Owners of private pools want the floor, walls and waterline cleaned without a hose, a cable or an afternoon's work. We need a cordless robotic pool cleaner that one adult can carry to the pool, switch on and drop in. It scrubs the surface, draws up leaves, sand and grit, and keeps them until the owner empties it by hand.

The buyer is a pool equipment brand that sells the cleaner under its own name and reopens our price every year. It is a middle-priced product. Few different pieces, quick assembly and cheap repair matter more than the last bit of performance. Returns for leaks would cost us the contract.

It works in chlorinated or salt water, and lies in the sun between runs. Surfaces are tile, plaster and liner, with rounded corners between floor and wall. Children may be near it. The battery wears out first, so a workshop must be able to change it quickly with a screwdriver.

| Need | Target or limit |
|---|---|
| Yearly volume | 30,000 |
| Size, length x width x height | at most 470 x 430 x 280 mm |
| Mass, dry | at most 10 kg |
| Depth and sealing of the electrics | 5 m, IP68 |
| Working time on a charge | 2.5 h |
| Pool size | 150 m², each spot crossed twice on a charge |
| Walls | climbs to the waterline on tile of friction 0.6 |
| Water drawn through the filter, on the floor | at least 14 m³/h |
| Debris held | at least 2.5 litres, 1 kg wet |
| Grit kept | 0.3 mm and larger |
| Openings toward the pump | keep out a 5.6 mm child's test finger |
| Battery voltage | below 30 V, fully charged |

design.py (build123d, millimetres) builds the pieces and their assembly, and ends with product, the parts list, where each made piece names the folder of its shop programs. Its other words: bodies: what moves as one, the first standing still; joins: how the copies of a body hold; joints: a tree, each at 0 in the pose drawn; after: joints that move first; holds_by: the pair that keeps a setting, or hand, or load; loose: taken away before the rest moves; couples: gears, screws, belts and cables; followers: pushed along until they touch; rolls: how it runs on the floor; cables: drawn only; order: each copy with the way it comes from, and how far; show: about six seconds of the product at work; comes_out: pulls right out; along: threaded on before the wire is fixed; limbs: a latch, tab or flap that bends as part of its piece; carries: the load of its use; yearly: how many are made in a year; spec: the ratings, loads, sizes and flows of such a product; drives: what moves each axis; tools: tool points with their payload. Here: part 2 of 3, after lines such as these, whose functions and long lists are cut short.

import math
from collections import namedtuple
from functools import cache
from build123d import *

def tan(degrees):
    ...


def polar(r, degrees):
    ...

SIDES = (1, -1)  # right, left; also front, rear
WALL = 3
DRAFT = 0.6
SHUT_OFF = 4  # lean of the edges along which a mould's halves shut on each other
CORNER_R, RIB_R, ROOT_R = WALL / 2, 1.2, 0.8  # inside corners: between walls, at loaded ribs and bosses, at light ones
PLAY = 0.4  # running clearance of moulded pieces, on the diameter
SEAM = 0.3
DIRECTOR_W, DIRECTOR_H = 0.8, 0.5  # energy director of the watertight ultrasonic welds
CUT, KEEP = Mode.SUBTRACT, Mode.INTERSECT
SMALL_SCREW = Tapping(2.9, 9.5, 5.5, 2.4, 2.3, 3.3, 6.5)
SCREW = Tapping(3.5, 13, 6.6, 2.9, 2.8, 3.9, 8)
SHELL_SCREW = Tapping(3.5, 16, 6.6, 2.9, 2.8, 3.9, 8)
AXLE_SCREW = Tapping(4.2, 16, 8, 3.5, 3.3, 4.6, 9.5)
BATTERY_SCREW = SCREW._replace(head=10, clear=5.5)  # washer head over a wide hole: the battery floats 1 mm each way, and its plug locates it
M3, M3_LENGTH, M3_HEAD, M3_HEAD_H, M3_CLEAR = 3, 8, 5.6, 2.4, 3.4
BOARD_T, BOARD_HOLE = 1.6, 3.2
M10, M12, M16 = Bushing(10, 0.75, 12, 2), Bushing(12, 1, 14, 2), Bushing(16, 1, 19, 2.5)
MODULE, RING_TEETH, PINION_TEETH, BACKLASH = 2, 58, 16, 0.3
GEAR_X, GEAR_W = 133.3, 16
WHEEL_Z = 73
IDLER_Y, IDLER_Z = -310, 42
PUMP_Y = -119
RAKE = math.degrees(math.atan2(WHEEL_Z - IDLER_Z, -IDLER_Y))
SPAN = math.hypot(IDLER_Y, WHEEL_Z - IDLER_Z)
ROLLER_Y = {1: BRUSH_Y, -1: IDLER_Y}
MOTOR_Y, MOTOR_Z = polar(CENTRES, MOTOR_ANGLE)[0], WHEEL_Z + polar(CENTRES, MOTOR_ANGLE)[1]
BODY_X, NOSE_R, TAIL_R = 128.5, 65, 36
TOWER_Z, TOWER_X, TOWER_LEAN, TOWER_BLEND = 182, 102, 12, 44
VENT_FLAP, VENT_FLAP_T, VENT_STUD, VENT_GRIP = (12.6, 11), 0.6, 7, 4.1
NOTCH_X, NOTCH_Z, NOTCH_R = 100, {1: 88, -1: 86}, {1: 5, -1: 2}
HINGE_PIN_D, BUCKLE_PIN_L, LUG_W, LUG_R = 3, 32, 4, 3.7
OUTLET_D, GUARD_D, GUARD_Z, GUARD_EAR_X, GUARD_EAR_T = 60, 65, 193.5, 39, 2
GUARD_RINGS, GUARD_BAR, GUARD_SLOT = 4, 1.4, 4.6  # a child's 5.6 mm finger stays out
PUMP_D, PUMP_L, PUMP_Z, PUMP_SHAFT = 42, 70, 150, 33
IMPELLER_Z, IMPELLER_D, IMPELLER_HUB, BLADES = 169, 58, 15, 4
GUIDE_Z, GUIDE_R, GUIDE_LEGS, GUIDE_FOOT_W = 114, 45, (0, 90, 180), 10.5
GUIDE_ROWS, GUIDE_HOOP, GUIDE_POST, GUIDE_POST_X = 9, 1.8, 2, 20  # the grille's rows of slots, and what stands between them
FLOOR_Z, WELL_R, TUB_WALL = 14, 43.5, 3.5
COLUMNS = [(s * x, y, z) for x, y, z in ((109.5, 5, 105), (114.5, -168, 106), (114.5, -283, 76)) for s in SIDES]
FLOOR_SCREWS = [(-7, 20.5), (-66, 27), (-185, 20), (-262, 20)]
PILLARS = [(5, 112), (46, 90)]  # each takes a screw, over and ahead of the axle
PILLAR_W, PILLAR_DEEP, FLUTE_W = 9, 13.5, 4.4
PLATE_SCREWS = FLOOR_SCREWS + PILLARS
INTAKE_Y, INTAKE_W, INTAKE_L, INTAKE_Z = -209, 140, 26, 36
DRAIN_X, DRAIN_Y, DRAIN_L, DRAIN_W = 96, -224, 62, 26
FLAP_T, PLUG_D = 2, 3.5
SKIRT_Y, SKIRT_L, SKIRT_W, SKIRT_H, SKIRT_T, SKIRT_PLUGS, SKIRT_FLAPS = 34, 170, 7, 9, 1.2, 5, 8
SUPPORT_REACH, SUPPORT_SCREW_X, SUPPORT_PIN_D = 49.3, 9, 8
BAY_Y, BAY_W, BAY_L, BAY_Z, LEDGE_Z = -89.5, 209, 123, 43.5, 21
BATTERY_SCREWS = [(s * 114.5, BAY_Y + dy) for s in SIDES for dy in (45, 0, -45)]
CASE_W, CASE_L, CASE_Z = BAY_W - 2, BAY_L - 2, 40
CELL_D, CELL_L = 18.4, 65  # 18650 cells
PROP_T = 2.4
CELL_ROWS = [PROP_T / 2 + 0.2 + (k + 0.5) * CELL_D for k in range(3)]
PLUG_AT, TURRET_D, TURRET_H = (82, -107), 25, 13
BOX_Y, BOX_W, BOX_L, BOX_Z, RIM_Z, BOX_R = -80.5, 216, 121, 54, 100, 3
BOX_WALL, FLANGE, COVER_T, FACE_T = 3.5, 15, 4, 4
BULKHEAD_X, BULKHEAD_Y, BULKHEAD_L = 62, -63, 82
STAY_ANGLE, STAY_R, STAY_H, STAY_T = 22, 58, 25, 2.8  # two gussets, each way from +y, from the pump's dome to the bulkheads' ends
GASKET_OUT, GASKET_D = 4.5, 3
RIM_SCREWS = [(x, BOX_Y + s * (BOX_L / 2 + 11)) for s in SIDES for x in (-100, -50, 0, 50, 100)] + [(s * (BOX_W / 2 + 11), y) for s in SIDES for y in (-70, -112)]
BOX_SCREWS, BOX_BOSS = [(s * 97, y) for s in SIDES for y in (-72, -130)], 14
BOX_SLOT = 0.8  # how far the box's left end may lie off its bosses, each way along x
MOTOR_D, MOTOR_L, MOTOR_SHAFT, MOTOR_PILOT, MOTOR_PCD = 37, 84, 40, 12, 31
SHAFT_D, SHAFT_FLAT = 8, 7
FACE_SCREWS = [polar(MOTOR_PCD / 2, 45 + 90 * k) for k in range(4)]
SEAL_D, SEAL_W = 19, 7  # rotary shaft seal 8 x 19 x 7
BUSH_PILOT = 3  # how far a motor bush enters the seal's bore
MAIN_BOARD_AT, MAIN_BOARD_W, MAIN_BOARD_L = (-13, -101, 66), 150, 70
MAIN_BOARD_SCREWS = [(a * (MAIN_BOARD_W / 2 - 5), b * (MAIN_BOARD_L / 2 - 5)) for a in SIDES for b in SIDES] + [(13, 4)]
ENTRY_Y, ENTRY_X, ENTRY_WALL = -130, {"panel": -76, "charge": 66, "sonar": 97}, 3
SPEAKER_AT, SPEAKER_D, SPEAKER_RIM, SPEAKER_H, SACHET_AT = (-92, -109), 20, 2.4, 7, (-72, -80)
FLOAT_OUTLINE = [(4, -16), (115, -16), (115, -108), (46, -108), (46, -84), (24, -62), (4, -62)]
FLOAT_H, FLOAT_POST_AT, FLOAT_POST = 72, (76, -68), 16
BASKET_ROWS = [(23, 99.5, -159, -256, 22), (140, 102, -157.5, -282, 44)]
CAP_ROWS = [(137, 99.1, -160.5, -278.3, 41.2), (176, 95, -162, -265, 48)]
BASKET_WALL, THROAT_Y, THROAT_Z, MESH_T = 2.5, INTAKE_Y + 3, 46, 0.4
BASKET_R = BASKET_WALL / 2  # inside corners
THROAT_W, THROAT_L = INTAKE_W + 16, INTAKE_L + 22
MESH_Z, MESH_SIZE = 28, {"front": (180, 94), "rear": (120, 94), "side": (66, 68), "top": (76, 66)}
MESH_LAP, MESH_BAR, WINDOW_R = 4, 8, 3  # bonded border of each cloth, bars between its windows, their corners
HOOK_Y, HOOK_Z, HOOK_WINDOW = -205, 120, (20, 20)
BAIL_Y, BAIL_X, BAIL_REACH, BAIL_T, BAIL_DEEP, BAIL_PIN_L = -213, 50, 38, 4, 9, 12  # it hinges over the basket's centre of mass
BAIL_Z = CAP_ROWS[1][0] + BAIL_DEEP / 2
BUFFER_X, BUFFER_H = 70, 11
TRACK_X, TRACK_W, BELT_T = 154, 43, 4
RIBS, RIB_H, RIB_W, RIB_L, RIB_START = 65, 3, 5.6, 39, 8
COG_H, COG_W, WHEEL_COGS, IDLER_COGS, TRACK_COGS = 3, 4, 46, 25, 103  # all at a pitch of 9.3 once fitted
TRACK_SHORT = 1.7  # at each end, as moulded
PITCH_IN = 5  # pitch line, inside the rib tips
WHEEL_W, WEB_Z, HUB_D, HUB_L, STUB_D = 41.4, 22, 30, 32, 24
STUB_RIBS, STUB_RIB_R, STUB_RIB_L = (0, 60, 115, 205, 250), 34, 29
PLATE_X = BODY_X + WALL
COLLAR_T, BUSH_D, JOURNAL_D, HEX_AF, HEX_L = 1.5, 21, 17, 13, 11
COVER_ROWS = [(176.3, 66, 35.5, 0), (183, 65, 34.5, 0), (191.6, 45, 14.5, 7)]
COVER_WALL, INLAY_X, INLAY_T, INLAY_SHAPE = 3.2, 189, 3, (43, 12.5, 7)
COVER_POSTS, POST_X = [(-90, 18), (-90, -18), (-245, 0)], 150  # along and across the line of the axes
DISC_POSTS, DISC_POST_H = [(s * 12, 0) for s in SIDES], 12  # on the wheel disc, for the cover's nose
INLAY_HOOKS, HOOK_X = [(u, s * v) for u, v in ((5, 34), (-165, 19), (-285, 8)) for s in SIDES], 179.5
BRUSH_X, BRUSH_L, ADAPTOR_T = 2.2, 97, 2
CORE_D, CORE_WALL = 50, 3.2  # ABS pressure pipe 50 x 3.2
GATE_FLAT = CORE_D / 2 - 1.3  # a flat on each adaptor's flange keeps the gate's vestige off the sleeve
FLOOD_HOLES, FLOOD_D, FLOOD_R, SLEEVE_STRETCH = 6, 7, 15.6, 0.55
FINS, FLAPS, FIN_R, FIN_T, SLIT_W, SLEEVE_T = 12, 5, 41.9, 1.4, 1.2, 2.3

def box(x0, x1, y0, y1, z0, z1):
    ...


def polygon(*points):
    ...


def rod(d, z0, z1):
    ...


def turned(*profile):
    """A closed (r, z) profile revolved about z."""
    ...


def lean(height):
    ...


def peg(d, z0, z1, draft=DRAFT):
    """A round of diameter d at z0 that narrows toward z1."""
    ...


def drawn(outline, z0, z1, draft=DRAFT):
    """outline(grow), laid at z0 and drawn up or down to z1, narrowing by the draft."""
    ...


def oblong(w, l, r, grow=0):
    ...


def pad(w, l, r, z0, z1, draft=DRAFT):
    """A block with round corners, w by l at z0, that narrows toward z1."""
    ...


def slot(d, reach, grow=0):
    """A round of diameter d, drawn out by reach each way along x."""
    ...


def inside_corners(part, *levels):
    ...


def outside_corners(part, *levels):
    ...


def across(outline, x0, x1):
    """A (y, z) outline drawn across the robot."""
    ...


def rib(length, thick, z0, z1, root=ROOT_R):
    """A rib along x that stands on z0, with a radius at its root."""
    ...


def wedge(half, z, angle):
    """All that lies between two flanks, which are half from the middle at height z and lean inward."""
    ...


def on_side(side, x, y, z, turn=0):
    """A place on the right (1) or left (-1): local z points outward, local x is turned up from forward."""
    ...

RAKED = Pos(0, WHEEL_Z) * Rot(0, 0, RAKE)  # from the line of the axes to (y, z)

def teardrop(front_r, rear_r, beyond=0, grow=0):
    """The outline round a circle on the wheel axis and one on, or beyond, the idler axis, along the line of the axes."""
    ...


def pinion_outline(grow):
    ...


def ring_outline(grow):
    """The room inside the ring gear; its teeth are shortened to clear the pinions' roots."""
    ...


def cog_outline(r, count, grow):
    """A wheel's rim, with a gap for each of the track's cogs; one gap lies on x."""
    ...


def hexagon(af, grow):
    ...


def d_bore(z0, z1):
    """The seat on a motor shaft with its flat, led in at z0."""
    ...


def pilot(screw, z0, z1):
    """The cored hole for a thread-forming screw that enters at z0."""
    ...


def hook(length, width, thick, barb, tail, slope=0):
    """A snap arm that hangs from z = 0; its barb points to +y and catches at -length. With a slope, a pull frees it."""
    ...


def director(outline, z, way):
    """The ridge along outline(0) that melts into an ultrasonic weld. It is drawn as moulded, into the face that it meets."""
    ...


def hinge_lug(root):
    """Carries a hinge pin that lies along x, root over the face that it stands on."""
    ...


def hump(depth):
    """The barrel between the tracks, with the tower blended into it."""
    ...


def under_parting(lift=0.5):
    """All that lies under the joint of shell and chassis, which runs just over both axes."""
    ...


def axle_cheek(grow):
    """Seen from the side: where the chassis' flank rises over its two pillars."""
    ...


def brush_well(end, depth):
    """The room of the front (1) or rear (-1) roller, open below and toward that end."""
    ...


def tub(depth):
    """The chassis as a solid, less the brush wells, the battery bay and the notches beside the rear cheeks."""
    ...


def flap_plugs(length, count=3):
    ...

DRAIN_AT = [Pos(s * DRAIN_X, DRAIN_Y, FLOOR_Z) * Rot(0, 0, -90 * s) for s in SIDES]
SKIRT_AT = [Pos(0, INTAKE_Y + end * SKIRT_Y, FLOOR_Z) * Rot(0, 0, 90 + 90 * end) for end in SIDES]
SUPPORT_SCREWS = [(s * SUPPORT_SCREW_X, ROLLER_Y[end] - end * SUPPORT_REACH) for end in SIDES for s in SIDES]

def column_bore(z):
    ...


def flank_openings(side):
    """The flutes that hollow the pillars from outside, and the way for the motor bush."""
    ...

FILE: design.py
def intake_spigot():
    """Its bevelled rim and six ramps lead the basket's throat onto the seat."""
    floor, seat = FLOOR_Z + TUB_WALL - 1, BASKET_ROWS[0][0]
    with BuildPart() as ramps:
        with BuildSketch(Plane.XY.offset(seat)), Locations((0, THROAT_Y)):
            Rectangle(THROAT_W - 2 * BASKET_WALL, THROAT_L - 2 * BASKET_WALL)
        with BuildSketch(Plane.XY.offset(INTAKE_Z - 2)), Locations((0, INTAKE_Y)):
            Rectangle(INTAKE_W + 3, INTAKE_L + 3)
        loft(ruled=True)
        with Locations((0, THROAT_Y)):
            add(pad(THROAT_W + 1, THROAT_L + 1, 0, floor, seat))
        with BuildPart(mode=KEEP), Locations((0, INTAKE_Y)):
            add(pad(2 * THROAT_W, 2.2, 0, floor, INTAKE_Z))
            with GridLocations(INTAKE_W / 2, 0, 2, 1):
                add(pad(2.2, 2 * THROAT_L, 0, floor, INTAKE_Z))
    with BuildPart() as spigot:
        with Locations((0, INTAKE_Y)):
            add([pad(INTAKE_W + 4.6, INTAKE_L + 4.6, 6.3, INTAKE_Z - 3, z, angle) for z, angle in ((floor, -DRAFT), (INTAKE_Z, 28))])
        add(ramps.part)
    return spigot.part


def make_chassis():
    floor, ledge, between_flanks = FLOOR_Z + TUB_WALL, LEDGE_Z + TUB_WALL, wedge(BODY_X - TUB_WALL, WHEEL_Z, -DRAFT)
    with BuildPart() as room:
        add(tub(TUB_WALL))
        bay_foot = outside_corners(room.part, ledge).filter_by_position(Axis.X, 2 * TUB_WALL - BODY_X, BODY_X - 2 * TUB_WALL)
        fillet([edge for edge in outside_corners(room.part) if edge not in bay_foot], CORNER_R)
        with Locations(Pos(0, BAY_Y) * Rot(0, 0, 90)):
            add(rib(BAY_L - 10, BAY_W + 2 * TUB_WALL + 2 * lean(BAY_Z - LEDGE_Z), ledge, ledge + WALL, CORNER_R), mode=CUT)
    with BuildPart() as pillars:  # the front shell column ties the one to the brush well, and a web the other
        for side in SIDES:
            for y, z in PILLARS:
                with Locations((side * BODY_X, y)):
                    add(pad(2 * PILLAR_DEEP, PILLAR_W, 0, z + 4, FLOOR_Z + 1, -DRAFT))
                add((Pos(side * BODY_X, y) * pad(PILLAR_DEEP, PILLAR_W + 2.8, 0, z + 4, FLOOR_Z + 1, -DRAFT)).cut(between_flanks))
            with Locations((side * (NOTCH_X + 9), PILLARS[1][0])):
                add(pad(14, 2, 0, IDLER_Z + WELL_R, FLOOR_Z + 1, -DRAFT))
        fillet([edge for edge in inside_corners(pillars.part) if edge.length > WELL_R], RIB_R)
        add(across(RAKED * teardrop(NOSE_R, TAIL_R, grow=-1), 1 - BODY_X, BODY_X - 1), mode=KEEP)
        add(across(axle_cheek(0), -BODY_X, BODY_X).cut(between_flanks))
    with BuildPart() as inside:
        for x, y, z in COLUMNS:
            with Locations((x, y)):
                add(peg(13.5, z + 1.5, FLOOR_Z + 1, -DRAFT))
        for y, z in FLOOR_SCREWS:
            with Locations(*[(s * (BODY_X - 7), y) for s in SIDES]):
                add(pad(12, SCREW.boss - 0.8, 0, z - 5, z + 3.6))
        with Locations(*BATTERY_SCREWS):
            add(peg(SCREW.boss, LEDGE_Z + 1, LEDGE_Z + 13))
        with Locations(*BOX_SCREWS):
            add(peg(BOX_BOSS, BOX_Z, BAY_Z + 1, -DRAFT))
        with Locations(*SUPPORT_SCREWS):
            add(peg(SMALL_SCREW.boss, floor - 1, floor + 4))
        add(intake_spigot())
        with Locations((0, THROAT_Y)):
            add(pad(THROAT_W + 4, THROAT_L + 4, 8, floor - 1, BASKET_ROWS[0][0]).cut(pad(THROAT_W - 1, THROAT_L - 1, 5.5, floor - 1, BASKET_ROWS[0][0], -DRAFT)))
        with Locations(*[(s * 86, INTAKE_Y) for s in SIDES]):
            add(pad(2.2, 84, 0, floor - 1, BASKET_ROWS[0][0]))  # the basket stands on these
    with BuildPart() as chassis:
        add(tub(0))
        fillet(inside_corners(chassis.part, BAY_Z), CORNER_R)
        with Locations((0, BAY_Y)):
            add(pad(BAY_W + 3, BAY_L - 10, 0, LEDGE_Z, LEDGE_Z + 2, 45), mode=CUT)  # clears the roots of the battery's ears
        add(room.part, mode=CUT)
        add(under_parting(), mode=KEEP)
        add([(brush_well(end, TUB_WALL).cut(brush_well(end, 0), under_parting()) & hump(WALL + SEAM)).solid() for end in SIDES])
        add(inside.part)
        round_intake = inside_corners(chassis.part, floor).filter_by_position(Axis.X, -DRAIN_X, DRAIN_X).filter_by_position(Axis.Y, INTAKE_Y - 44, INTAKE_Y + 44)
        fillet(round_intake + inside_corners(chassis.part, BAY_Z + TUB_WALL), RIB_R)
        add(pillars.part)
        add([opening for side in SIDES for opening in flank_openings(side)], mode=CUT)
        for x, y, z in COLUMNS:
            with Locations((x, y)):
                add([column_bore(z), rod(SHELL_SCREW.clear, z - 5, z + 1), peg(SHELL_SCREW.boss + 0.3, z, z + 2, -15)], mode=CUT)
        with Locations(*[on_side(s, BODY_X, y, z) for s in SIDES for y, z in PLATE_SCREWS]):
            add(pilot(SCREW, 1, -11), mode=CUT)
        with Locations(*[on_side(s, PLATE_X, y, IDLER_Z, 90) for s in SIDES for y in ROLLER_Y.values()]):
            add(peg(BUSH_D + 0.5, 0, -34), mode=CUT)
        with Locations(*BATTERY_SCREWS):
            add(pilot(SCREW, LEDGE_Z - 1, LEDGE_Z + 11), mode=CUT)
        for x, y in BOX_SCREWS:
            add(Pos(x, y) * peg(8.5, BOX_Z - WALL, BAY_Z - 1, -DRAFT), mode=CUT)
            extrude(Pos(x, y, BOX_Z) * slot(SCREW.clear, BOX_SLOT if x < 0 else 0), WALL, dir=(0, 0, -1), mode=CUT)
        with Locations(*SUPPORT_SCREWS):
            add(rod(SMALL_SCREW.pilot, FLOOR_Z - 1, floor + 6), mode=CUT)
        with Locations(PLUG_AT):
            add(rod(TURRET_D + 3, BAY_Z - 1, BAY_Z + 5), mode=CUT)
        with Locations((0, INTAKE_Y)):
            add(pad(INTAKE_W, INTAKE_L, 4, FLOOR_Z - 1, INTAKE_Z + 1), mode=CUT)
        with Locations(*SKIRT_AT), Locations(*flap_plugs(SKIRT_L, SKIRT_PLUGS)):
            add(rod(PLUG_D, -1, TUB_WALL + 1), mode=CUT)
        with Locations(*DRAIN_AT):
            with Locations(*flap_plugs(DRAIN_L)):
                add(rod(PLUG_D, -1, TUB_WALL + 1), mode=CUT)
            with Locations((0, DRAIN_W / 2 + 1.5)), GridLocations(8, 0, 7, 1):
                add(pad(5, DRAIN_W - 9, 1.5, TUB_WALL + 1, -1), mode=CUT)
    return chassis.part


def pull_plug(grip):
    """A rubber stud that is pulled through a wall of thickness grip."""
    r = PLUG_D / 2
    return turned((0, 0), (r, 0), (r, grip), (r + 0.6, grip), (r + 0.6, grip + 0.6), (1, grip + 2.5), (0, grip + 2.5))


def flap(length, width, grip, plugs=3):
    """A rubber leaf, held along one edge by pull-through plugs."""
    with BuildPart() as leaf:
        with BuildSketch(), Locations((0, width / 2 - 2.5)):
            RectangleRounded(length, width + 5, 3)
        extrude(amount=-FLAP_T)
        with Locations(*flap_plugs(length, plugs)):
            add(pull_plug(grip))
    return leaf.part


def make_vent_flap():
    """A thin leaf over an air vent. Air from the nose lifts it, and the pump's suction shuts it."""
    with BuildPart() as leaf:
        with Locations((VENT_STUD / 2, 0)):
            add(pad(*VENT_FLAP, 2, 0, -VENT_FLAP_T, 0))
        with Locations((VENT_STUD, 0)):
            add(pull_plug(VENT_GRIP))
    return leaf.part


def make_drain_flap():
    return flap(DRAIN_L, DRAIN_W, TUB_WALL)


def make_intake_skirt():
    """A slit lip ahead of or behind the intake, which folds over twigs and drain covers."""
    pitch = (SKIRT_L - 6) / SKIRT_FLAPS
    with BuildPart() as skirt:
        add(flap(SKIRT_L, SKIRT_W, TUB_WALL, SKIRT_PLUGS))
        with Locations((0, SKIRT_W - 1)), GridLocations(pitch, 0, SKIRT_FLAPS, 1):
            add(pad(pitch - 1.5, SKIRT_T, 0, -FLAP_T, -SKIRT_H, 1.5))
    return skirt.part


def make_centre_support():
    """Drawn about the roller's axis, its foot toward -y."""
    foot = FLOOR_Z - IDLER_Z
    r, tip = SUPPORT_PIN_D / 2 - PLAY / 2, BRUSH_X + 10
    with BuildPart() as support:
        with BuildSketch(Plane.YZ):
            Circle(10)
            Polygon((-5, 8.5), (-WELL_R + 2, foot + 16), (-WELL_R + 1, foot), (-SUPPORT_REACH - 4, foot), (-SUPPORT_REACH - 4, foot - 6), (-26, foot - 6), (6, -8), align=None)
        extrude(amount=BRUSH_X - PLAY, both=True)
        with Locations((0, -SUPPORT_REACH + 5)):
            add(pad(2 * SUPPORT_SCREW_X + 9, 19, 2, foot, foot - WALL, 0))
        with Locations(*[on_side(s, 0, 0, 0) for s in SIDES]):
            add(turned((0, 0), (r, 0), (r, tip - 0.6), (r - 0.6, tip), (0, tip)))
            add(peg(3, 0, tip, -DRAFT), mode=CUT)
        with Locations(*[(s * SUPPORT_SCREW_X, -SUPPORT_REACH) for s in SIDES]):
            add(rod(SMALL_SCREW.clear, foot - 4, foot + 1), mode=CUT)
    return support.part


# ---------------------------------------------------------------- running gear: local z points outward

STUB_Z = GEAR_X + HUB_L + SEAM - BODY_X


def make_side_plate():
    r, boss = STUB_D / 2, AXLE_SCREW.boss / 2
    with BuildPart() as plate:
        extrude(RAKED * teardrop(NOSE_R + 1, TAIL_R - 1), WALL, dir=(0, 0, 1))
        with Locations(RAKED):
            add(turned((0, WALL), (r, WALL), (r - lean(STUB_Z - WALL), STUB_Z - 0.6), (r - 1, STUB_Z), (0, STUB_Z)))
            with Locations(*[Rot(0, 0, angle) * Pos(STUB_RIB_R, 0) for angle in STUB_RIBS]):
                add(pad(STUB_RIB_L, 2, 0, WALL, 13))  # ribs inside the wheel, between the pinions
            add(peg(STUB_D - 5.5, 0, STUB_Z - WALL), mode=CUT)
            add(peg(2 * boss, STUB_Z - 1, STUB_Z - 15))
            add([rod(AXLE_SCREW.pilot, 0, STUB_Z), pad(14, 3.2, 0, STUB_Z, STUB_Z - 1.5)], mode=CUT)
            with Locations(*COVER_POSTS):
                add(peg(SCREW.boss, POST_X - BODY_X, WALL, -DRAFT))
                add([pad(16, 1.8, 0, WALL, 12), pad(1.8, 16, 0, WALL, 12)])
                add([rod(SCREW.pilot, 0, POST_X - BODY_X), peg(4.4, 0, 9)], mode=CUT)
            for side in SIDES:  # rails that back the two runs of the track
                with Locations(Rot(0, 0, side * RAKE) * Pos(-165, side * (WHEEL_Z - RIB_H - BELT_T - COG_H - 1.8))):
                    add(pad(224, 2.6, 0, WALL, 30))
                    with Locations((0, -side * 3.5)), GridLocations(56, 0, 4, 1):
                        add(pad(2, 6, 0, WALL, 24))
        fillet(inside_corners(plate.part, WALL, STUB_Z - WALL), RIB_R)
        add(RAKED * pad(STUB_D + 3, 3, 0, WALL, WALL + 4).cut(rod(STUB_D - WALL, 0, STUB_Z)))  # lugs that key the bush
        with Locations(*[(y, IDLER_Z) for y in ROLLER_Y.values()]):
            Hole(BUSH_D / 2)
        with Locations((MOTOR_Y, MOTOR_Z)):
            Hole(SEAL_D / 2)
        with Locations(*PLATE_SCREWS):  # wide, as the bushes locate the plate
            Hole((SCREW.clear + PLAY) / 2)
    return plate.part


def make_left_side_plate():
    with BuildPart() as plate:
        mirror(make_side_plate(), about=Plane.XY)
    return plate.part


def make_wheel_bush():
    """Stands on the side plate."""
    r, long = (HUB_D - PLAY) / 2, STUB_Z - WALL
    with BuildPart() as bush:
        add(turned((STUB_D / 2 + 0.1, 0), (r + 4, 0), (r + 4, COLLAR_T), (r, COLLAR_T), (r - lean(HUB_L), long - 0.6), (r - 1, long), (STUB_D / 2 + 0.1 - lean(long), long)))
        chamfer(bush.edges().group_by(Axis.Z)[0].sort_by(SortBy.RADIUS)[0], 1)  # clears the stub's root
        add(pad(STUB_D + 3.3, 3.3, 0, 0, 4.3), mode=CUT)
    return bush.part


def make_motor_bush():
    """Pressed into the side plate, on which it is drawn. It bears the motor's shaft beside the pinion, and pilots in the seal bore of the motor box."""
    r, bore, end, hub = SEAL_D / 2 + 0.045, SHAFT_D / 2 + 0.08, BOX_W / 2 + FACE_T + SEAL_W + 1 - PLATE_X, COLLAR_T - SHAFT_D
    with BuildPart() as bush:
        add(turned((bore, COLLAR_T), (r + 2, COLLAR_T), (r + 2, 0), (r, 0), (r - lean(WALL), -WALL), (r - 0.2, end + 0.6), (r - 0.7, end), (r - 1.9, end), (r - 2.1, -COLLAR_T),
                   (bore + 1.9, -COLLAR_T), (bore + 1.8, hub), (bore + 0.6, hub), (bore + 0.07, hub + 0.6)))
    return bush.part


def make_wheel_disc():
    with BuildPart() as disc:
        add(peg(HUB_D + 8, 0, WALL))
        chamfer(disc.edges().group_by(Axis.Z)[-1], 0.8)
        add(pad(13.6, 2.9, 0, 0, -1.2))  # key into the stub
        add(rod(AXLE_SCREW.clear + 1.4, -2, 0), mode=CUT)
        Hole(AXLE_SCREW.clear / 2)
        with Locations(*DISC_POSTS):
            add(peg(SCREW.boss, DISC_POST_H, WALL, -DRAFT))
            add(pilot(SCREW, DISC_POST_H, 1.2), mode=CUT)
    return disc.part


def cogged_rim(r, count):
    """Widest at the web, so that it draws both ways and crowns the track."""
    return Solid.make_loft([Pos(0, 0, z) * cog_outline(r, count, -lean(z - WEB_Z - 1)).outer_wire() for z in (0, WEB_Z + 1, WHEEL_W)], ruled=True)


def make_drive_wheel():
    r = WHEEL_Z - RIB_H - BELT_T
    inner, web = r - COG_H - WALL - 0.2, WEB_Z + WALL
    with BuildPart() as wheel:
        add(cogged_rim(r, WHEEL_COGS))
        add(Rot(0, 0, 180 / RING_TEETH) * drawn(ring_outline, WEB_Z, -1, -DRAFT), mode=CUT)
        add(peg(2 * inner, web, WHEEL_W, -DRAFT), mode=CUT)
        add([peg(HUB_D + 6, WEB_Z, 0), peg(HUB_D + 5.5, web, HUB_L)])
        fillet([edge for edge in inside_corners(wheel.part, WEB_Z, web) if edge.is_closed], CORNER_R)
        with BuildSketch(Plane.XY.offset(WEB_Z)) as windows:
            Circle(inner - 10)
            Circle(HUB_D / 2 + 10, mode=CUT)
            with PolarLocations(0, 2, 0, 180):
                Rectangle(2 * r, 20, mode=CUT)
            fillet(windows.vertices(), 5)
        extrude(amount=WALL, mode=CUT)
        with PolarLocations((inner + HUB_D / 2) / 2 + 1, 4), GridLocations(0, 11, 1, 2):
            add(rib(inner - HUB_D / 2, 1.8, web, web + 6))
        add(turned((0, 0), (HUB_D / 2 + 0.6, 0), (HUB_D / 2, 0.6), (HUB_D / 2 - lean(HUB_L), HUB_L), (0, HUB_L)), mode=CUT)
    return wheel.part


def make_motor_pinion():
    end = BOX_W / 2 + MOTOR_SHAFT - GEAR_X
    with BuildPart() as pinion:
        add(drawn(pinion_outline, 0, GEAR_W))
        add(peg(21.6, WALL, GEAR_W, -1.5), mode=CUT)
        add(peg(SHAFT_D + 5.4, WALL, end + 2.5, 1.5))
        add(d_bore(0, end), mode=CUT)
        Hole(M3_CLEAR / 2)
    return pinion.part


SPINDLE_Z = BRUSH_X + BRUSH_L - HEX_L - GEAR_X  # the end of the spindle, inside the brush


def spindle():
    """Journal and hexagon by which a brush gear or an idler turns its brush."""
    return peg(JOURNAL_D - PLAY, 0, SPINDLE_Z + HEX_L + SEAM).fuse(drawn(lambda g: hexagon(HEX_AF - 0.2, g), SPINDLE_Z + HEX_L + 1, SPINDLE_Z))


def spindle_bore(top):
    return peg(7.8, SPINDLE_Z + WALL, SPINDLE_Z + HEX_L + 2, -1.5).fuse(peg(10.6, SPINDLE_Z + HEX_L + 2, top, -DRAFT), rod(SCREW.clear, SPINDLE_Z, 0))


def make_brush_gear():
    with BuildPart() as gear:
        add(drawn(pinion_outline, 0, GEAR_W))
        add(peg(21.6, WALL, GEAR_W, -1.5), mode=CUT)
        add(spindle())
        add(spindle_bore(GEAR_W), mode=CUT)
    return gear.part


def make_idler():
    r = IDLER_Z - RIB_H - BELT_T
    inner = r - COG_H - WALL - 0.2
    with BuildPart() as idler:
        add(Rot(0, 0, 180 / IDLER_COGS) * cogged_rim(r, IDLER_COGS))
        add([peg(2 * inner, WEB_Z + WALL, WHEEL_W, -DRAFT), peg(2 * inner, WEB_Z, 0, -DRAFT)], mode=CUT)
        add(peg(JOURNAL_D + 3, 0, WEB_Z, -DRAFT))
        with PolarLocations((inner + JOURNAL_D / 2) / 2 + 1, 6):
            add(pad(inner - JOURNAL_D / 2, 2, 0, WEB_Z, 6))
        add(spindle())
        add([spindle_bore(WHEEL_W), peg(JOURNAL_D - 3, WALL, WHEEL_W, -DRAFT)], mode=CUT)
    return idler.part


TRACK_RUN = -IDLER_Y - 2 * TRACK_SHORT
TRACK_RAKE = math.degrees(math.atan2(WHEEL_Z - IDLER_Z, TRACK_RUN))
WHEEL_WRAP = math.radians(180 + 2 * TRACK_RAKE) * (WHEEL_Z - PITCH_IN)
IDLER_WRAP = math.radians(180 - 2 * TRACK_RAKE) * (IDLER_Z - PITCH_IN)
TRACK_LENGTH = WHEEL_WRAP + IDLER_WRAP + 2 * TRACK_RUN


def track_outline(depth):
    beyond = math.hypot(TRACK_RUN, WHEEL_Z - IDLER_Z) - SPAN
    return Pos(-TRACK_SHORT, WHEEL_Z) * Rot(0, 0, TRACK_RAKE) * teardrop(WHEEL_Z, IDLER_Z, beyond, -depth)


def track_stations(count):
    """Even steps along the pitch line, from the first rib: y, z and the angle of the outward normal."""
    for k in range(count):
        run = (math.radians(90 + RIB_START) * (WHEEL_Z - PITCH_IN) + k * TRACK_LENGTH / count) % TRACK_LENGTH
        y, z, start, wrap = (-TRACK_SHORT, WHEEL_Z, -90, WHEEL_WRAP)
        if run > WHEEL_WRAP + TRACK_RUN:
            run, y, z, start, wrap = (run - WHEEL_WRAP - TRACK_RUN, IDLER_Y + TRACK_SHORT, IDLER_Z, 90 + 2 * TRACK_RAKE, IDLER_WRAP)
        angle = start + math.degrees(min(run, wrap) / (z - PITCH_IN))
        point = Vector(y, z) + Vector(polar(z - PITCH_IN, angle)) + Vector(polar(max(run - wrap, 0), angle + 90))
        yield point.X, point.Y, angle


def make_track():
    """Drawn in (y, z) as moulded, 949 long for a path of 956, so its ends lie in the wheels that stretch it.
    In TPU of 90 Shore A (about 22 MPa) that puts 27 N in each run, and neither goes slack under the rated 43 N. Each rib has a groove along its crest."""
    back, face = PITCH_IN - RIB_H - BELT_T, PITCH_IN - RIB_H
    crest = [(face - 0.5, RIB_W / 2 + 0.3), (PITCH_IN, RIB_W / 2 - 0.5), (PITCH_IN, 0.7)]
    tread = Solid.extrude(Pos(0, 0, -RIB_L / 2) * polygon(*crest, (PITCH_IN - 0.7, 0), *[(u, -v) for u, v in crest[::-1]]), (0, 0, RIB_L))
    cog = polygon((back + 0.5, -COG_W / 2 - 0.1), (back + 0.5, COG_W / 2 + 0.1), (back - COG_H, COG_W / 2 - 0.5), (back - COG_H, 0.5 - COG_W / 2))
    with BuildPart() as track:
        with BuildSketch():
            add(track_outline(RIB_H))
            add(track_outline(RIB_H + BELT_T), mode=CUT)
            with Locations(*[Location((y, z), angle) for y, z, angle in track_stations(TRACK_COGS)]):
                add(cog)
        extrude(amount=TRACK_W / 2, both=True)
        with Locations(*[Location((y, z), angle) for y, z, angle in track_stations(RIBS)]):
            add(tread)
    return track.part


def cover_body(depth):
    """Drawn along the line of the axes; z is the distance from the robot's middle."""
    (x0, *rim), (x1, *edge), (x2, *face) = COVER_ROWS
    rows = [(x0 - depth, rim, -depth), (x1 - 0.7 * depth, edge, -depth), (x2 - depth, face, -0.2 * depth)]
    return Solid.make_loft([Pos(0, 0, x) * teardrop(*shape, grow=grow).outer_wire() for x, shape, grow in rows], ruled=True)


def hook_places():
    return [Pos(u, v) * Rot(0, 0, 0 if v > 0 else 180) for u, v in INLAY_HOOKS]


COVER_SEATS = [(*p, POST_X) for p in COVER_POSTS] + [(*p, BODY_X + STUB_Z + DISC_POST_H) for p in DISC_POSTS]


def make_side_cover():
    with BuildPart() as cover:
        add(cover_body(0))
        add(cover_body(COVER_WALL) & box(-400, 100, -100, 100, 0, INLAY_X - COVER_WALL), mode=CUT)
        extrude(Pos(0, 0, INLAY_X) * teardrop(*INLAY_SHAPE, grow=SEAM), 5, dir=(0, 0, 1), mode=CUT)
        with Locations((INLAY_SHAPE[0] + 1, 0)):
            add(pad(5, 12, 1.5, INLAY_X, INLAY_X + 5, -2), mode=CUT)  # notch to prise the inlay out
        for u, v, x in COVER_SEATS:
            with Locations((u, v)):
                add(peg(14, x - 1.5, INLAY_X - 1, -DRAFT))
                add([peg(9, x + WALL, INLAY_X + 1, -DRAFT), rod(SCREW.clear, x - 2, x + 4), peg(SCREW.boss + 0.3, x, x - 2, -15)], mode=CUT)
        fillet([edge for edge in inside_corners(cover.part, INLAY_X - COVER_WALL) if edge.is_closed], RIB_R)
        with Locations(*hook_places()):
            add(Pos(0, 1.2) * pad(10, 2.2, 0, INLAY_X - 1, HOOK_X))
            add(box(-4.5, 4.5, -3, 0.15, INLAY_X - COVER_WALL - 0.2, INLAY_X + 1), mode=CUT)
    return cover.part


def make_inlay():
    with BuildPart() as inlay:
        extrude(Pos(0, 0, INLAY_X) * teardrop(*INLAY_SHAPE), INLAY_T, dir=(0, 0, 1))
        chamfer(inlay.edges().group_by(Axis.Z)[-1], 0.5)
        with Locations(*hook_places()), Locations((0, 0, INLAY_X)):
            add(hook(INLAY_X - HOOK_X - 0.2, 8, 1.6, 0.85, 4, 45))
    return inlay.part


def make_brush_bush():
    """Slides through side plate and chassis to the brush; its collar is captive between the plate, on which it is drawn, and the gear or idler."""
    r, bore, end = BUSH_D / 2 - 0.1, JOURNAL_D / 2, NOTCH_X - SEAM - PLATE_X
    with BuildPart() as bush:
        add(turned((bore + 0.6, COLLAR_T), (r + 2, COLLAR_T), (r + 2, 0), (r, 0), (r, -WALL), (r - lean(end) - 0.05, end + 0.6), (r - 1, end),
                   (bore - lean(end - COLLAR_T), end), (bore, COLLAR_T - 0.6)))
    return bush.part


def make_brush_core():
    with BuildPart() as core:
        with BuildSketch():
            Circle(CORE_D / 2)
            Circle(CORE_D / 2 - CORE_WALL, mode=CUT)
        extrude(amount=BRUSH_L - 2 * ADAPTOR_T)
    return core.part


def core_plug():
    """An end cap of the core: its face at z = 0, its skirt cemented inside the tube. Its holes let water in and air out."""
    r = CORE_D / 2 - CORE_WALL - 0.03
    with BuildPart() as plug:
        add(turned((0, 0), (CORE_D / 2 - 0.3, 0), (CORE_D / 2 - 0.3, -ADAPTOR_T), (r, -ADAPTOR_T), (r - lean(12), -13.5), (r - 0.7, -14), (r - 2, -14), (r - 2.3, -2.5), (0, -2.5)))
        with PolarLocations(FLOOD_R, FLOOD_HOLES, 180 / FLOOD_HOLES):
            Hole(FLOOD_D / 2)
        split(bisect_by=Plane.YZ.offset(GATE_FLAT), keep=Keep.BOTTOM)
    return plug.part


def make_drive_adaptor():
    with BuildPart() as adaptor:
        add(core_plug())
        add([peg(HEX_AF + 6.5, -1, -HEX_L - 2.5), peg(SCREW.boss, -HEX_L, -HEX_L - 12)])
        with PolarLocations(15, FLOOD_HOLES):
            add(pad(12, 1.6, 0, -1, -11))
        add([drawn(lambda g: hexagon(HEX_AF, g), 1, -HEX_L), rod(SCREW.pilot, -30, 0)], mode=CUT)
    return adaptor.part


def make_pivot_adaptor():
    with BuildPart() as adaptor:
        add(core_plug())
        add(peg(SUPPORT_PIN_D + 5, -1, -10))
        add(peg(SUPPORT_PIN_D, -10, 0, -0.8), mode=CUT)
        chamfer(adaptor.edges().filter_by(GeomType.CIRCLE).group_by(Axis.Z)[-1].sort_by(SortBy.RADIUS)[0], 0.5)
    return adaptor.part


def make_brush_sleeve():
    """Soft finned sleeve; each thin fin is slit into flaps. Stretched over the core, they sweep 0.4 mm deeper than the tracks stand, and fold under about 1 N."""
    root = CORE_D / 2 + SLEEVE_T
    with BuildPart() as sleeve:
        with BuildSketch():
            Circle(root)
            with PolarLocations(0, FINS):
                Polygon((root - 1, -FIN_T / 2 - 0.2), (FIN_R, 0.2 - FIN_T / 2), (FIN_R, FIN_T / 2 - 0.2), (root - 1, FIN_T / 2 + 0.2), align=None)
            Circle(CORE_D / 2 - SLEEVE_STRETCH, mode=CUT)
        extrude(amount=BRUSH_L)
        with Locations(*[(0, 0, k * BRUSH_L / FLAPS - SLIT_W / 2) for k in range(1, FLAPS)]):
            add(turned((root + 4, 0), (FIN_R + 1, 0), (FIN_R + 1, SLIT_W), (root + 4, SLIT_W)), mode=CUT)
    return sleeve.part


# ---------------------------------------------------------------- sealed drive unit and pump

def box_pad(grow, z0, z1, draft=DRAFT):
    return Pos(0, BOX_Y) * pad(BOX_W + 2 * grow, BOX_L + 2 * grow, BOX_R + grow, z0, z1, draft)


def seal_boss(beyond=0):
    """Round a motor's shaft, drawn from the motor's face."""
    return peg(SEAL_D + 5.4, FACE_T - 1, FACE_T + SEAL_W + 1 + beyond)


def seal_bores(beyond=0):
    top = FACE_T + SEAL_W + 1 + beyond
    seat = turned((0, -2), (MOTOR_PILOT / 2 + 0.1, -2), (MOTOR_PILOT / 2 + 0.1, FACE_T), (SEAL_D / 2, FACE_T), (SEAL_D / 2, top - 0.8), (SEAL_D / 2 + 0.4, top), (0, top))
    return [seat, *[Pos(p) * rod(M3_CLEAR, -2, FACE_T + 1) for p in FACE_SCREWS]]


MOTOR_AT = [on_side(s, BOX_W / 2, MOTOR_Y, MOTOR_Z) for s in SIDES]
PUMP_AT = Pos(0, PUMP_Y, PUMP_Z)
COVER_Z = RIM_Z + COVER_T
ENTRY_AT = [Pos(x, ENTRY_Y, RIM_Z + ENTRY_WALL) for x in ENTRY_X.values()]
GUIDE_SCREWS = [polar(GUIDE_R, angle) for angle in GUIDE_LEGS]


def box_collar(reach):
    """Hangs under the box, round one of the chassis' front bosses."""
    with BuildPart() as collar:
        extrude(slot(BOX_BOSS, reach, 2.1), 2.5, dir=(0, 0, -1), taper=3)
        extrude(slot(BOX_BOSS, reach, 0.12), 2.5, dir=(0, 0, -1), mode=CUT)
        chamfer(collar.faces().sort_by(Axis.Z)[0].inner_wires()[0].edges(), 0.7)
    return collar.part

def make_motor_box():
    floor = BOX_Z + COVER_T
    with BuildPart() as room:
        add(box_pad(0, floor, RIM_Z + 1, -DRAFT))
        fillet(room.edges().group_by(Axis.Z)[0], 2)
    with BuildPart() as case:
        add(box_pad(BOX_WALL, BOX_Z, RIM_Z - 1, -DRAFT))
        fillet(case.edges().group_by(Axis.Z)[0], 6)
        add(box_pad(FLANGE, RIM_Z, RIM_Z - 4.2))
        fillet(inside_corners(case.part), BOX_WALL / 2)
        with Locations(*RIM_SCREWS):
            add(peg(SCREW.boss - 0.4, RIM_Z - 1, RIM_Z - 12))
        with Locations(*MOTOR_AT):
            add([rod(MOTOR_D + 1, 1, FACE_T), seal_boss(BUSH_PILOT)])
        add(room.part, mode=CUT)
        for side in SIDES:  # upright lands for the gearboxes on the leaning end walls
            for dy in (FACE_SCREWS[0][0], -FACE_SCREWS[0][0]):
                add(box(side * BOX_W / 2, side * (BOX_W / 2 + 1.5), MOTOR_Y + dy - 3, MOTOR_Y + dy + 3, floor + 3, MOTOR_Z + 15))
        with Locations(*MOTOR_AT):
            add(seal_bores(BUSH_PILOT), mode=CUT)
        with Locations(*[(s * BULKHEAD_X, BULKHEAD_Y) for s in SIDES]):
            add(rib(BULKHEAD_L, 2.8, floor, RIM_Z, CORNER_R))  # props floor and cover against 5 m of water
        groove_z = RIM_Z - 0.77 * GASKET_D
        add(box_pad(GASKET_OUT + 2, RIM_Z, groove_z, 0).cut(box_pad(GASKET_OUT - 2, RIM_Z, groove_z, 0)), mode=CUT)
        with Locations(*RIM_SCREWS):
            add(pilot(SCREW, RIM_Z, RIM_Z - 10), mode=CUT)
        with Locations(*BOX_SCREWS):
            add(peg(SCREW.boss, floor - 1, BOX_Z + 13.5))
            add(pilot(SCREW, BOX_Z, BOX_Z + 11), mode=CUT)
        with Locations(MAIN_BOARD_AT[:2]), Locations(*MAIN_BOARD_SCREWS):
            add(peg(SMALL_SCREW.boss, floor - 1, MAIN_BOARD_AT[2]))
            add(pilot(SMALL_SCREW, MAIN_BOARD_AT[2], floor - 0.5), mode=CUT)
        for p, reach in zip(BOX_SCREWS[::2], (0, BOX_SLOT)):  # the round collar locates the box, and the slotted one clocks it
            with Locations((*p, BOX_Z)):
                add(box_collar(reach))
        with Locations(PLUG_AT):  # the socket sits in a dome over the battery's turret
            add(peg(TURRET_D + 2.5 + 2 * BOX_WALL, floor + TURRET_H, floor - 1, -DRAFT))
            add([peg(TURRET_D + 2.5, BOX_Z + TURRET_H, BOX_Z, -DRAFT), rod(M16.d + 0.3, BOX_Z, floor + TURRET_H)], mode=CUT)
        fillet(inside_corners(case.part, floor, BOX_Z + TURRET_H), CORNER_R)
    return case.part


def make_box_gasket():
    with BuildPart() as gasket:
        path = oblong(BOX_W, BOX_L, BOX_R, GASKET_OUT).outer_wire()
        with BuildSketch(Plane(path @ 0, z_dir=path % 0)):
            Circle(GASKET_D / 2)
        sweep(path=path)
    return gasket.part


def make_turret_ring():
    """Closed-cell sponge under the box, round the battery's turret. It is 9 mm high when free, and drawn as the chassis squeezes it."""
    r, height = TURRET_D / 2 + 2, BOX_Z - BAY_Z - TUB_WALL
    with BuildPart() as ring:
        add(turned((r, -height), (r + 3.5, -height), (r + 3.5, 0), (r, 0)))
    return ring.part


def pump_stay():
    """A gusset along x from the pump's dome. It keeps the dome upright under 5 m of water, so the impeller stays clear of its ring."""
    root, toe = PUMP_D / 2, STAY_R + 1
    with BuildPart() as stay:
        with BuildSketch(Plane.XZ):
            Polygon((root, -1), (toe, -1), (toe, WALL), (root, STAY_H), align=None)
        extrude(amount=STAY_T, both=True)
        add(pad(2 * STAY_R, STAY_T, 1, -1, STAY_H), mode=KEEP)
    return stay.solid()


def make_box_cover():
    stay = pump_stay()
    with BuildPart() as cover:
        add(box_pad(FLANGE, RIM_Z, COVER_Z))
        add(box_pad(0.2, RIM_Z, RIM_Z - 2, 5).cut(box_pad(-1.8, RIM_Z, RIM_Z - 2, -5)))  # spigot
        with Locations(*[Pos(0, PUMP_Y, COVER_Z) * Rot(0, 0, 90 + s * STAY_ANGLE) for s in SIDES]):
            add(stay)
        with Locations(PUMP_AT):
            add([peg(PUMP_D + 7.5, FACE_T, RIM_Z - PUMP_Z + 1, -DRAFT), seal_boss()])
            add([peg(PUMP_D + 1, 0, RIM_Z - PUMP_Z - 3, -DRAFT), *seal_bores()], mode=CUT)
        fillet(inside_corners(cover.part).filter_by_position(Axis.Z, COVER_Z + 1, COVER_Z + STAY_H), RIB_R)
        fillet(inside_corners(cover.part, COVER_Z), COVER_T / 2)
        fillet(inside_corners(cover.part, PUMP_Z), ROOT_R)
        add(box(-16, 16, PUMP_Y - 30, PUMP_Y, RIM_Z - 3, RIM_Z), mode=CUT)
        with Locations((0, PUMP_Y)), Locations(*GUIDE_SCREWS):
            add(peg(SMALL_SCREW.boss + 0.5, COVER_Z, GUIDE_Z))
            add(rod(SMALL_SCREW.pilot, COVER_Z + 1, GUIDE_Z), mode=CUT)
        with Locations(*ENTRY_AT):
            add([rod(M10.d + 0.3, -ENTRY_WALL, 0), rod(M10.d + 5, 0, COVER_T)], mode=CUT)
        with Locations(*[(s * FLOAT_POST_AT[0], FLOAT_POST_AT[1]) for s in SIDES]):
            add(peg(FLOAT_POST, COVER_Z, COVER_Z + 32))
            add(peg(FLOAT_POST - 5, COVER_Z, COVER_Z + 32, -DRAFT), mode=CUT)
        with Locations(SPEAKER_AT):  # the speaker lies in the dry, and the closed cover is its sounding board
            add(peg(SPEAKER_D + 4, RIM_Z, RIM_Z - 2))
            add(peg(SPEAKER_D + 0.3, RIM_Z, RIM_Z - 2, -5), mode=CUT)
        with Locations(*RIM_SCREWS):
            add(rod(SCREW.clear, RIM_Z, COVER_Z), mode=CUT)
    return cover.part


def make_main_board():
    with BuildPart() as board:
        with BuildSketch():
            Rectangle(MAIN_BOARD_W, MAIN_BOARD_L)
            with Locations(*MAIN_BOARD_SCREWS):
                Circle(BOARD_HOLE / 2, mode=CUT)
        extrude(amount=BOARD_T)
    return board.part


BLADE_ROWS = [(5, 3.5, 6.5), (18, 10, 6.2), (30, 15, 5.5)]  # radius, half chord, half rise: a pitch of about 70 mm
BLADE_Z, BLADE_T = 8, 2.4


def blade(low, high):
    """A twisted vane along x, between two heights over its middle surface. It lifts water when it turns to the left."""
    return Solid.make_loft([Wire.make_polygon([(r, c, BLADE_Z - h + low), (r, c, BLADE_Z - h + high), (r, -c, BLADE_Z + h + high), (r, -c, BLADE_Z + h + low)])
                            for r, c, h in BLADE_ROWS])


def under_blade(land=0):
    """The room under a vane's middle surface and a land beside it, which widens downward at both edges."""
    sections = []
    for r, c, h in BLADE_ROWS:
        top = [Vector(r, s * (c + land), BLADE_Z - s * h * (1 + land / c)) for s in SIDES]
        foot = [p + Vector(0, s * tan(SHUT_OFF), -1) * (p.Z + 1) for p, s in zip(top, SIDES)]
        sections.append(Wire.make_polygon([foot[0], *top, foot[1]]))
    return Solid.make_loft(sections)


def make_impeller():
    end = PUMP_Z + PUMP_SHAFT - IMPELLER_Z
    with BuildPart() as impeller:
        add(peg(IMPELLER_HUB, 0, end + 2.5, 1))
        with PolarLocations(0, BLADES):
            add(under_blade().cut(peg(IMPELLER_HUB - 0.7, end + 2.5, -1, 1)), mode=CUT)  # under a vane the hub draws downward
            add(blade(-BLADE_T / 2, BLADE_T / 2))
        add(rod(IMPELLER_D, 0, 20), mode=KEEP)
        add(d_bore(0, end), mode=CUT)
        Hole(M3_CLEAR / 2)
    return impeller.part


GUIDE_TOP, BELL_Z = GUARD_Z - WALL - 0.3 - GUIDE_Z, IMPELLER_Z - 4 - GUIDE_Z
GUIDE_FOOT = COVER_Z - GUIDE_Z + SCREW.head_h + SEAM  # it ends over the heads of the rim's screws
GUIDE_LINE = [(OUTLET_D / 2, GUIDE_TOP), (OUTLET_D / 2 + 0.3, BELL_Z + 5), (OUTLET_D / 2 + 2.5, BELL_Z), (OUTLET_D / 2 + 3.1, GUIDE_FOOT)]  # its inner face


def guide_slots():
    """The slots of the guide's grille, drawn to the rear and to the front by two slides. They leave hoops, posts and a leg over each foot."""
    slots, leg = [], GUIDE_FOOT_W / 2 + 1
    for turn, middle in ((0, GUIDE_POST / 2), (180, leg)):
        for x0, x1 in ((middle, GUIDE_POST_X - GUIDE_POST / 2), (GUIDE_POST_X + GUIDE_POST / 2, 2 * GUIDE_POST_X)):
            opening = pad(x1 - x0, GUARD_SLOT, 0, 36, leg)
            slots += [Rot(0, 0, turn) * Plane.XZ.location * Pos(s * (x0 + x1) / 2, BELL_Z - GUARD_SLOT / 2 - k * (GUARD_SLOT + GUIDE_HOOP)) * opening
                      for s in SIDES for k in range(GUIDE_ROWS)]
    return slots


def make_flow_guide():
    """The ring round the impeller, with a bell mouth, on three feet. The grille under it keeps a hand in the basket's well off the impeller."""
    with BuildPart() as guide:
        add(turned(*GUIDE_LINE, *[(r + 2.5, z) for r, z in GUIDE_LINE[::-1]]))
        add(guide_slots(), mode=CUT)
        with Locations(*[Rot(0, 0, 90 + s * STAY_ANGLE) for s in SIDES]):
            add(box(30, 38, -GUARD_SLOT / 2, GUARD_SLOT / 2, GUIDE_FOOT - 1, 10), mode=CUT)  # lets the cover's gussets in
        with Locations(*[Rot(0, 0, angle) * Pos(GUIDE_R - 3, 0) for angle in GUIDE_LEGS]):
            add(pad(16, GUIDE_FOOT_W, 0, 0, 2.5))
        with Locations(*GUIDE_SCREWS):
            Hole(SMALL_SCREW.clear / 2)
    return guide.part


def make_right_float():
    """Trapped on its post under the shell. The pair leaves about 4.5 N of weight under water, so that the jet can hold the tracks to a wall."""
    with BuildPart() as block:
        with BuildSketch(Plane.XY.offset(COVER_Z)):
            Polygon(*FLOAT_OUTLINE[::-1], align=None)
        extrude(amount=FLOAT_H)
        sides = block.faces().filter_by(Axis.Z, reverse=True)
        draft([sides.sort_by(Axis.X)[-1], sides.sort_by(Axis.Y)[-1]], Plane.XY.offset(COVER_Z), TOWER_LEAN + 1)
        draft([f for f in block.faces() if abs(f.normal_at().Z) < 0.01], Plane.XY.offset(COVER_Z), 1)
        fillet(block.edges().group_by(Axis.Z)[1].sort_by(Axis((0, 0, 0), (1, 1, 0)))[-1], 18)
        chamfer(block.edges().group_by(Axis.Z)[-1], 3)
        with Locations(FLOAT_POST_AT):
            add(peg(FLOAT_POST - 0.6, COVER_Z, COVER_Z + 34), mode=CUT)
    return block.part


def make_left_float():
    with BuildPart() as block:
        mirror(make_right_float(), about=Plane.YZ)
    return block.part


# ---------------------------------------------------------------- battery, drawn about the middle of its bay

def make_battery_case():
    with BuildPart() as case:
        add([pad(CASE_W, CASE_L, 5, LEDGE_Z, CASE_Z), pad(CASE_W, CASE_L, 5, LEDGE_Z, FLOOR_Z)])
        add(pad(2 * BATTERY_SCREWS[0][0] + 12, CASE_L - 14, 5, LEDGE_Z, LEDGE_Z - WALL))
        add(pad(CASE_W - 2 * WALL, CASE_L - 2 * WALL, 2, FLOOR_Z + WALL, CASE_Z, -DRAFT), mode=CUT)
        fillet(inside_corners(case.part, FLOOR_Z + WALL, LEDGE_Z - WALL, LEDGE_Z), CORNER_R)
        with Locations(*[(0, s * (y + CELL_D / 2)) for s in SIDES for y in CELL_ROWS[:-1]]):
            add(rib(CASE_W - 2 * WALL + 1, 1.8, FLOOR_Z + WALL, FLOOR_Z + WALL + 4))  # ribs between the cells
        with GridLocations(CELL_L + 1, 0, 3, 1):
            add(rib(CELL_L - 8, PROP_T, FLOOR_Z + WALL, CASE_Z, RIB_R))  # prop floor and lid against 5 m of water
        with Locations(*[(x, y - BAY_Y) for x, y in BATTERY_SCREWS]):
            add(rod(BATTERY_SCREW.clear, FLOOR_Z, LEDGE_Z), mode=CUT)
    return case.part


def make_battery_lid():
    with BuildPart() as lid:
        add(pad(CASE_W - 0.4, CASE_L - 0.4, 4.8, CASE_Z, CASE_Z + WALL))
        fillet(lid.edges().group_by(Axis.Z)[-1], 1)  # clears the bay's round corners as the battery floats
        add(pad(CASE_W - 2 * WALL + 0.2, CASE_L - 2 * WALL + 0.2, 2.1, CASE_Z, CASE_Z - 2, 5))
        add(pad(CASE_W - 2 * WALL - 3.6, CASE_L - 2 * WALL - 3.6, 1, CASE_Z, CASE_Z - 2, -5), mode=CUT)
        add(director(lambda g: oblong(CASE_W - WALL, CASE_L - WALL, 3.5, g), CASE_Z, -1))
        with GridLocations(CELL_L + 1, 0, 3, 1):
            add(pad(CELL_L - 10, DIRECTOR_W, 0, CASE_Z, CASE_Z - DIRECTOR_H, 35))  # the props are welded too
        with GridLocations(0, 2 * CELL_ROWS[-1], 1, 2):
            add(pad(CASE_W - 20, 2, 0, CASE_Z, FLOOR_Z + WALL + CELL_D + 1))  # keep the cells in their beds without bearing on them
        with Locations((PLUG_AT[0], PLUG_AT[1] - BAY_Y, CASE_Z + TURRET_H)):  # room for the plug's terminals and the bend of its wires
            add(peg(TURRET_D, WALL, 1 - TURRET_H, -DRAFT))
            add([peg(TURRET_D - 5, 0, -TURRET_H, -DRAFT), rod(M12.d + 0.3, 0, WALL)], mode=CUT)
        fillet(inside_corners(lid.part, CASE_Z + WALL, CASE_Z + TURRET_H), RIB_R)
    return lid.part


# ---------------------------------------------------------------- filter basket

def basket_row(rows, z):
    t = (z - rows[0][0]) / (rows[1][0] - rows[0][0])
    return [a + (b - a) * t for a, b in zip(*rows)]


def basket_body(rows, depth, z0, z1):
    wires = []
    for z, half, front, rear, corner in (basket_row(rows, z0), basket_row(rows, z1)):
        with BuildSketch() as outline:
            with Locations((0, (front + rear) / 2)):
                Rectangle(2 * (half - depth), front - rear - 2 * depth)
            fillet(outline.vertices().group_by(Axis.Y)[0], corner - depth)
            fillet(outline.vertices().group_by(Axis.Y)[-1], 8 - depth)
        wires.append(Pos(0, 0, z) * outline.wire())
    return Solid.make_loft(wires, ruled=True)


def basket_wall(name, side=1):
    """The middle of a wall's windows, on its inner face: local y points up the wall and local z into the basket."""
    points = []
    for z in (MESH_Z, MESH_Z + MESH_SIZE[name][1]):
        _, half, front, rear, _ = basket_row(BASKET_ROWS, z)
        points.append(Vector({"front": (0, front - BASKET_WALL, z), "rear": (0, rear + BASKET_WALL, z), "side": (side * (half - BASKET_WALL), -200, z)}[name]))
    along = Vector({"front": (1, 0, 0), "rear": (-1, 0, 0), "side": (0, -side, 0)}[name])
    return Plane((points[0] + points[1]) / 2, along, along.cross(points[1] - points[0])).location


BASKET_WALLS = [("front", 1), ("rear", 1), ("side", 1), ("side", -1)]
INTAKE_FLAP_AT = Pos(0, INTAKE_Y + INTAKE_L / 2 + 8, THROAT_Z) * Rot(180, 0, 0)
INTAKE_FLAP_L, INTAKE_FLAP_W = INTAKE_W + 6, INTAKE_L + 11


def throat(depth):
    """The hollow platform that stands over the chassis' intake."""
    return Pos(0, THROAT_Y) * pad(THROAT_W - 2 * depth, THROAT_L - 2 * depth, 6 - depth, THROAT_Z - depth, BASKET_ROWS[0][0] + 1 - 2 * depth, -1)


def mesh_windows(name):
    """The openings behind one panel of mesh, drawn from the wall's inner face."""
    width, height = MESH_SIZE[name]
    count = round(width / 40)
    wide, high = (width - 2 * MESH_LAP + MESH_BAR) / count, (height - 2 * MESH_LAP + MESH_BAR) / 2
    window = pad(wide - MESH_BAR, high - MESH_BAR, WINDOW_R, 0.5, -3, -14)
    return [Pos((k - (count - 1) / 2) * wide, s * high / 2) * window for k in range(count) for s in SIDES]


def make_basket():
    z0, z1 = BASKET_ROWS[0][0], BASKET_ROWS[1][0]
    with BuildPart() as basket:
        add(basket_body(BASKET_ROWS, 0, z0, z1))
        fillet(basket.edges().group_by(Axis.Z)[0], BASKET_R + BASKET_WALL)
        add(basket_body(BASKET_ROWS, BASKET_WALL, z0 + BASKET_WALL, z1 + 1), mode=CUT)
        add(throat(0))
        fillet(basket.edges().filter_by_position(Axis.Z, THROAT_Z - 0.1, THROAT_Z + 0.1), BASKET_R + BASKET_WALL)
        add(throat(BASKET_WALL), mode=CUT)
        fillet(inside_corners(basket.part), BASKET_R)
        with Locations((0, INTAKE_Y)):
            add(pad(INTAKE_W, INTAKE_L, 4, THROAT_Z - 3, THROAT_Z + 1, 0), mode=CUT)
        with Locations(INTAKE_FLAP_AT), Locations(*flap_plugs(INTAKE_FLAP_L)):
            add(rod(PLUG_D, -1, 3), mode=CUT)
        for name, side in BASKET_WALLS:
            with Locations(basket_wall(name, side)):
                add(mesh_windows(name), mode=CUT)
        with Locations(*[on_side(s, BASKET_ROWS[1][1], HOOK_Y, HOOK_Z - HOOK_WINDOW[1] / 2) for s in SIDES]):
            add(pad(*HOOK_WINDOW, 0, 1, -4, 0), mode=CUT)  # catches of the cap
    return basket.part


def mesh_panel(name):
    # Woven filter cloth of 250 microns, drawn as a plain sheet
    with BuildPart() as mesh:
        with BuildSketch():
            RectangleRounded(*MESH_SIZE[name], 3)
        extrude(amount=MESH_T)
    return mesh.part


def make_front_mesh():
    return mesh_panel("front")


def make_rear_mesh():
    return mesh_panel("rear")


def make_side_mesh():
    return mesh_panel("side")


def make_top_mesh():
    return mesh_panel("top")


def make_intake_flap():
    return flap(INTAKE_FLAP_L, INTAKE_FLAP_W, BASKET_WALL)


TOP_MESH_AT = Pos(0, BAIL_Y, CAP_ROWS[1][0] - BASKET_WALL) * Rot(180, 0, 0)


def make_basket_cap():
    rim, (z0, half, *_), top = BASKET_ROWS[1][0], CAP_ROWS[0], CAP_ROWS[1][0]
    with BuildPart() as cap:
        add(basket_body(CAP_ROWS, 0, rim, top))
        fillet(cap.edges().group_by(Axis.Z)[-1], BASKET_R + BASKET_WALL)
        extrude(basket_body(CAP_ROWS, 0, rim, top).faces().sort_by(Axis.Z)[0], rim - z0)
        extrude(basket_body(BASKET_ROWS, 0, rim - 1, rim).faces().sort_by(Axis.Z)[-1], BASKET_WALL)
        add(basket_body(CAP_ROWS, BASKET_WALL, z0 - 1, top - BASKET_WALL), mode=CUT)
        fillet(inside_corners(cap.part, rim + BASKET_WALL, top - BASKET_WALL), BASKET_R)
        with Locations(*[Pos(s * (half - 0.2), HOOK_Y, rim) * Rot(0, 0, -90 * s) for s in SIDES]):
            add(hook(rim - HOOK_Z + 0.2, HOOK_WINDOW[0] + 2, 2.2, 1.5, HOOK_WINDOW[1] + 1))  # the tail shuts the window that a finger frees it through
        with Locations(TOP_MESH_AT):
            add(mesh_windows("top"), mode=CUT)  # the air leaves here as the robot sinks
        with Locations(*[(s * BAIL_X, BAIL_Y, BAIL_Z) for s in SIDES]), GridLocations(BAIL_T + LUG_W + 2 * SEAM, 0, 2, 1):
            add(hinge_lug(BAIL_DEEP / 2 + 0.5))
        with Locations(*[on_side(s, BAIL_X, BAIL_Y, BAIL_Z) for s in SIDES]):
            add(rod(HINGE_PIN_D, -7, 7), mode=CUT)
        with Locations(*[(s * BUFFER_X, BAIL_Y) for s in SIDES]):
            add(rod(PLUG_D, top - WALL, top), mode=CUT)
    return cap.part


def make_basket_bail():
    """Drawn about its pins, folded forward on the cap. Raised, it leaves 96 x 40 mm for the fingers."""
    with BuildPart() as bail:
        with Locations((0, BAIL_REACH)):
            add(pad(2 * BAIL_X + BAIL_T + 2, BAIL_T, 0, 0, BAIL_DEEP / 2))
        fillet(bail.edges().filter_by_position(Axis.Z, 1, BAIL_DEEP), 1.2)
        with Locations((0, BAIL_REACH / 2)), GridLocations(2 * BAIL_X, 0, 2, 1):
            add(pad(BAIL_T, BAIL_REACH, 0, 0, LUG_R - 0.5))
        with Locations((0, BAIL_REACH + BAIL_T - 1)):
            add(pad(2 * BAIL_X, 2 * BAIL_T, 3, 0, 1.2))  # stiffens the bar, and a fingertip lifts it here
        mirror(about=Plane.XY)
        with Locations(*[on_side(s, BAIL_X, 0, 0) for s in SIDES]):
            add(rod(2 * LUG_R + 0.4, -BAIL_T / 2 - 0.1, BAIL_T / 2 + 0.1))
            add(rod(HINGE_PIN_D + 0.2, -BAIL_T, BAIL_T), mode=CUT)
    return bail.part


def make_basket_buffer():
    """Stands on the cap. The lid squeezes it by about 1 mm, so the pair holds the basket on its seat with some 8 N."""
    with BuildPart() as buffer:
        add(peg(7, 0, -BUFFER_H, 7))
        fillet(buffer.edges().group_by(Axis.Z)[0], 1.2)
        add(pull_plug(BASKET_WALL))
    return buffer.part


# ---------------------------------------------------------------- bought parts

def pan_screw(d, length, head, head_h, point):
    with BuildPart() as screw:
        add(turned((0, -length), (d / 2 - point / 2, -length), (d / 2, point - length), (d / 2, 0), (head / 2, 0), (head / 2, 0.55 * head_h), (0.33 * head, head_h), (0, head_h)))
        with PolarLocations(0, 2, 0, 180):
            add(box(-0.27 * head, 0.27 * head, -0.4, 0.4, 0.4 * head_h, head_h), mode=CUT)
    return screw.part


def make_tapping_screw(size):
    return pan_screw(size.d, size.length, size.head, size.head_h, 0.8 * size.d)


def make_m3_screw():
    return pan_screw(M3, M3_LENGTH, M3_HEAD, M3_HEAD_H, 0.4)


TAPPED = 7  # depth of the threads in the motors' faces and shafts


def motor_case(steps):
    """A motor behind its face at z = 0, from (diameter, length) steps."""
    with BuildPart() as motor:
        add(rod(MOTOR_PILOT, 0, 3))
        z = 0
        for d, long in steps:
            add(turned((0, z), (d / 2 - 0.4, z), (d / 2, z - 0.4), (d / 2, z - long + 0.4), (d / 2 - 0.4, z - long), (0, z - long)))
            z -= long
        add(rod(SHAFT_D + 0.1, -20, 3), mode=CUT)
        with Locations(*FACE_SCREWS):
            add(rod(M3, -TAPPED, 0), mode=CUT)
    return motor.part
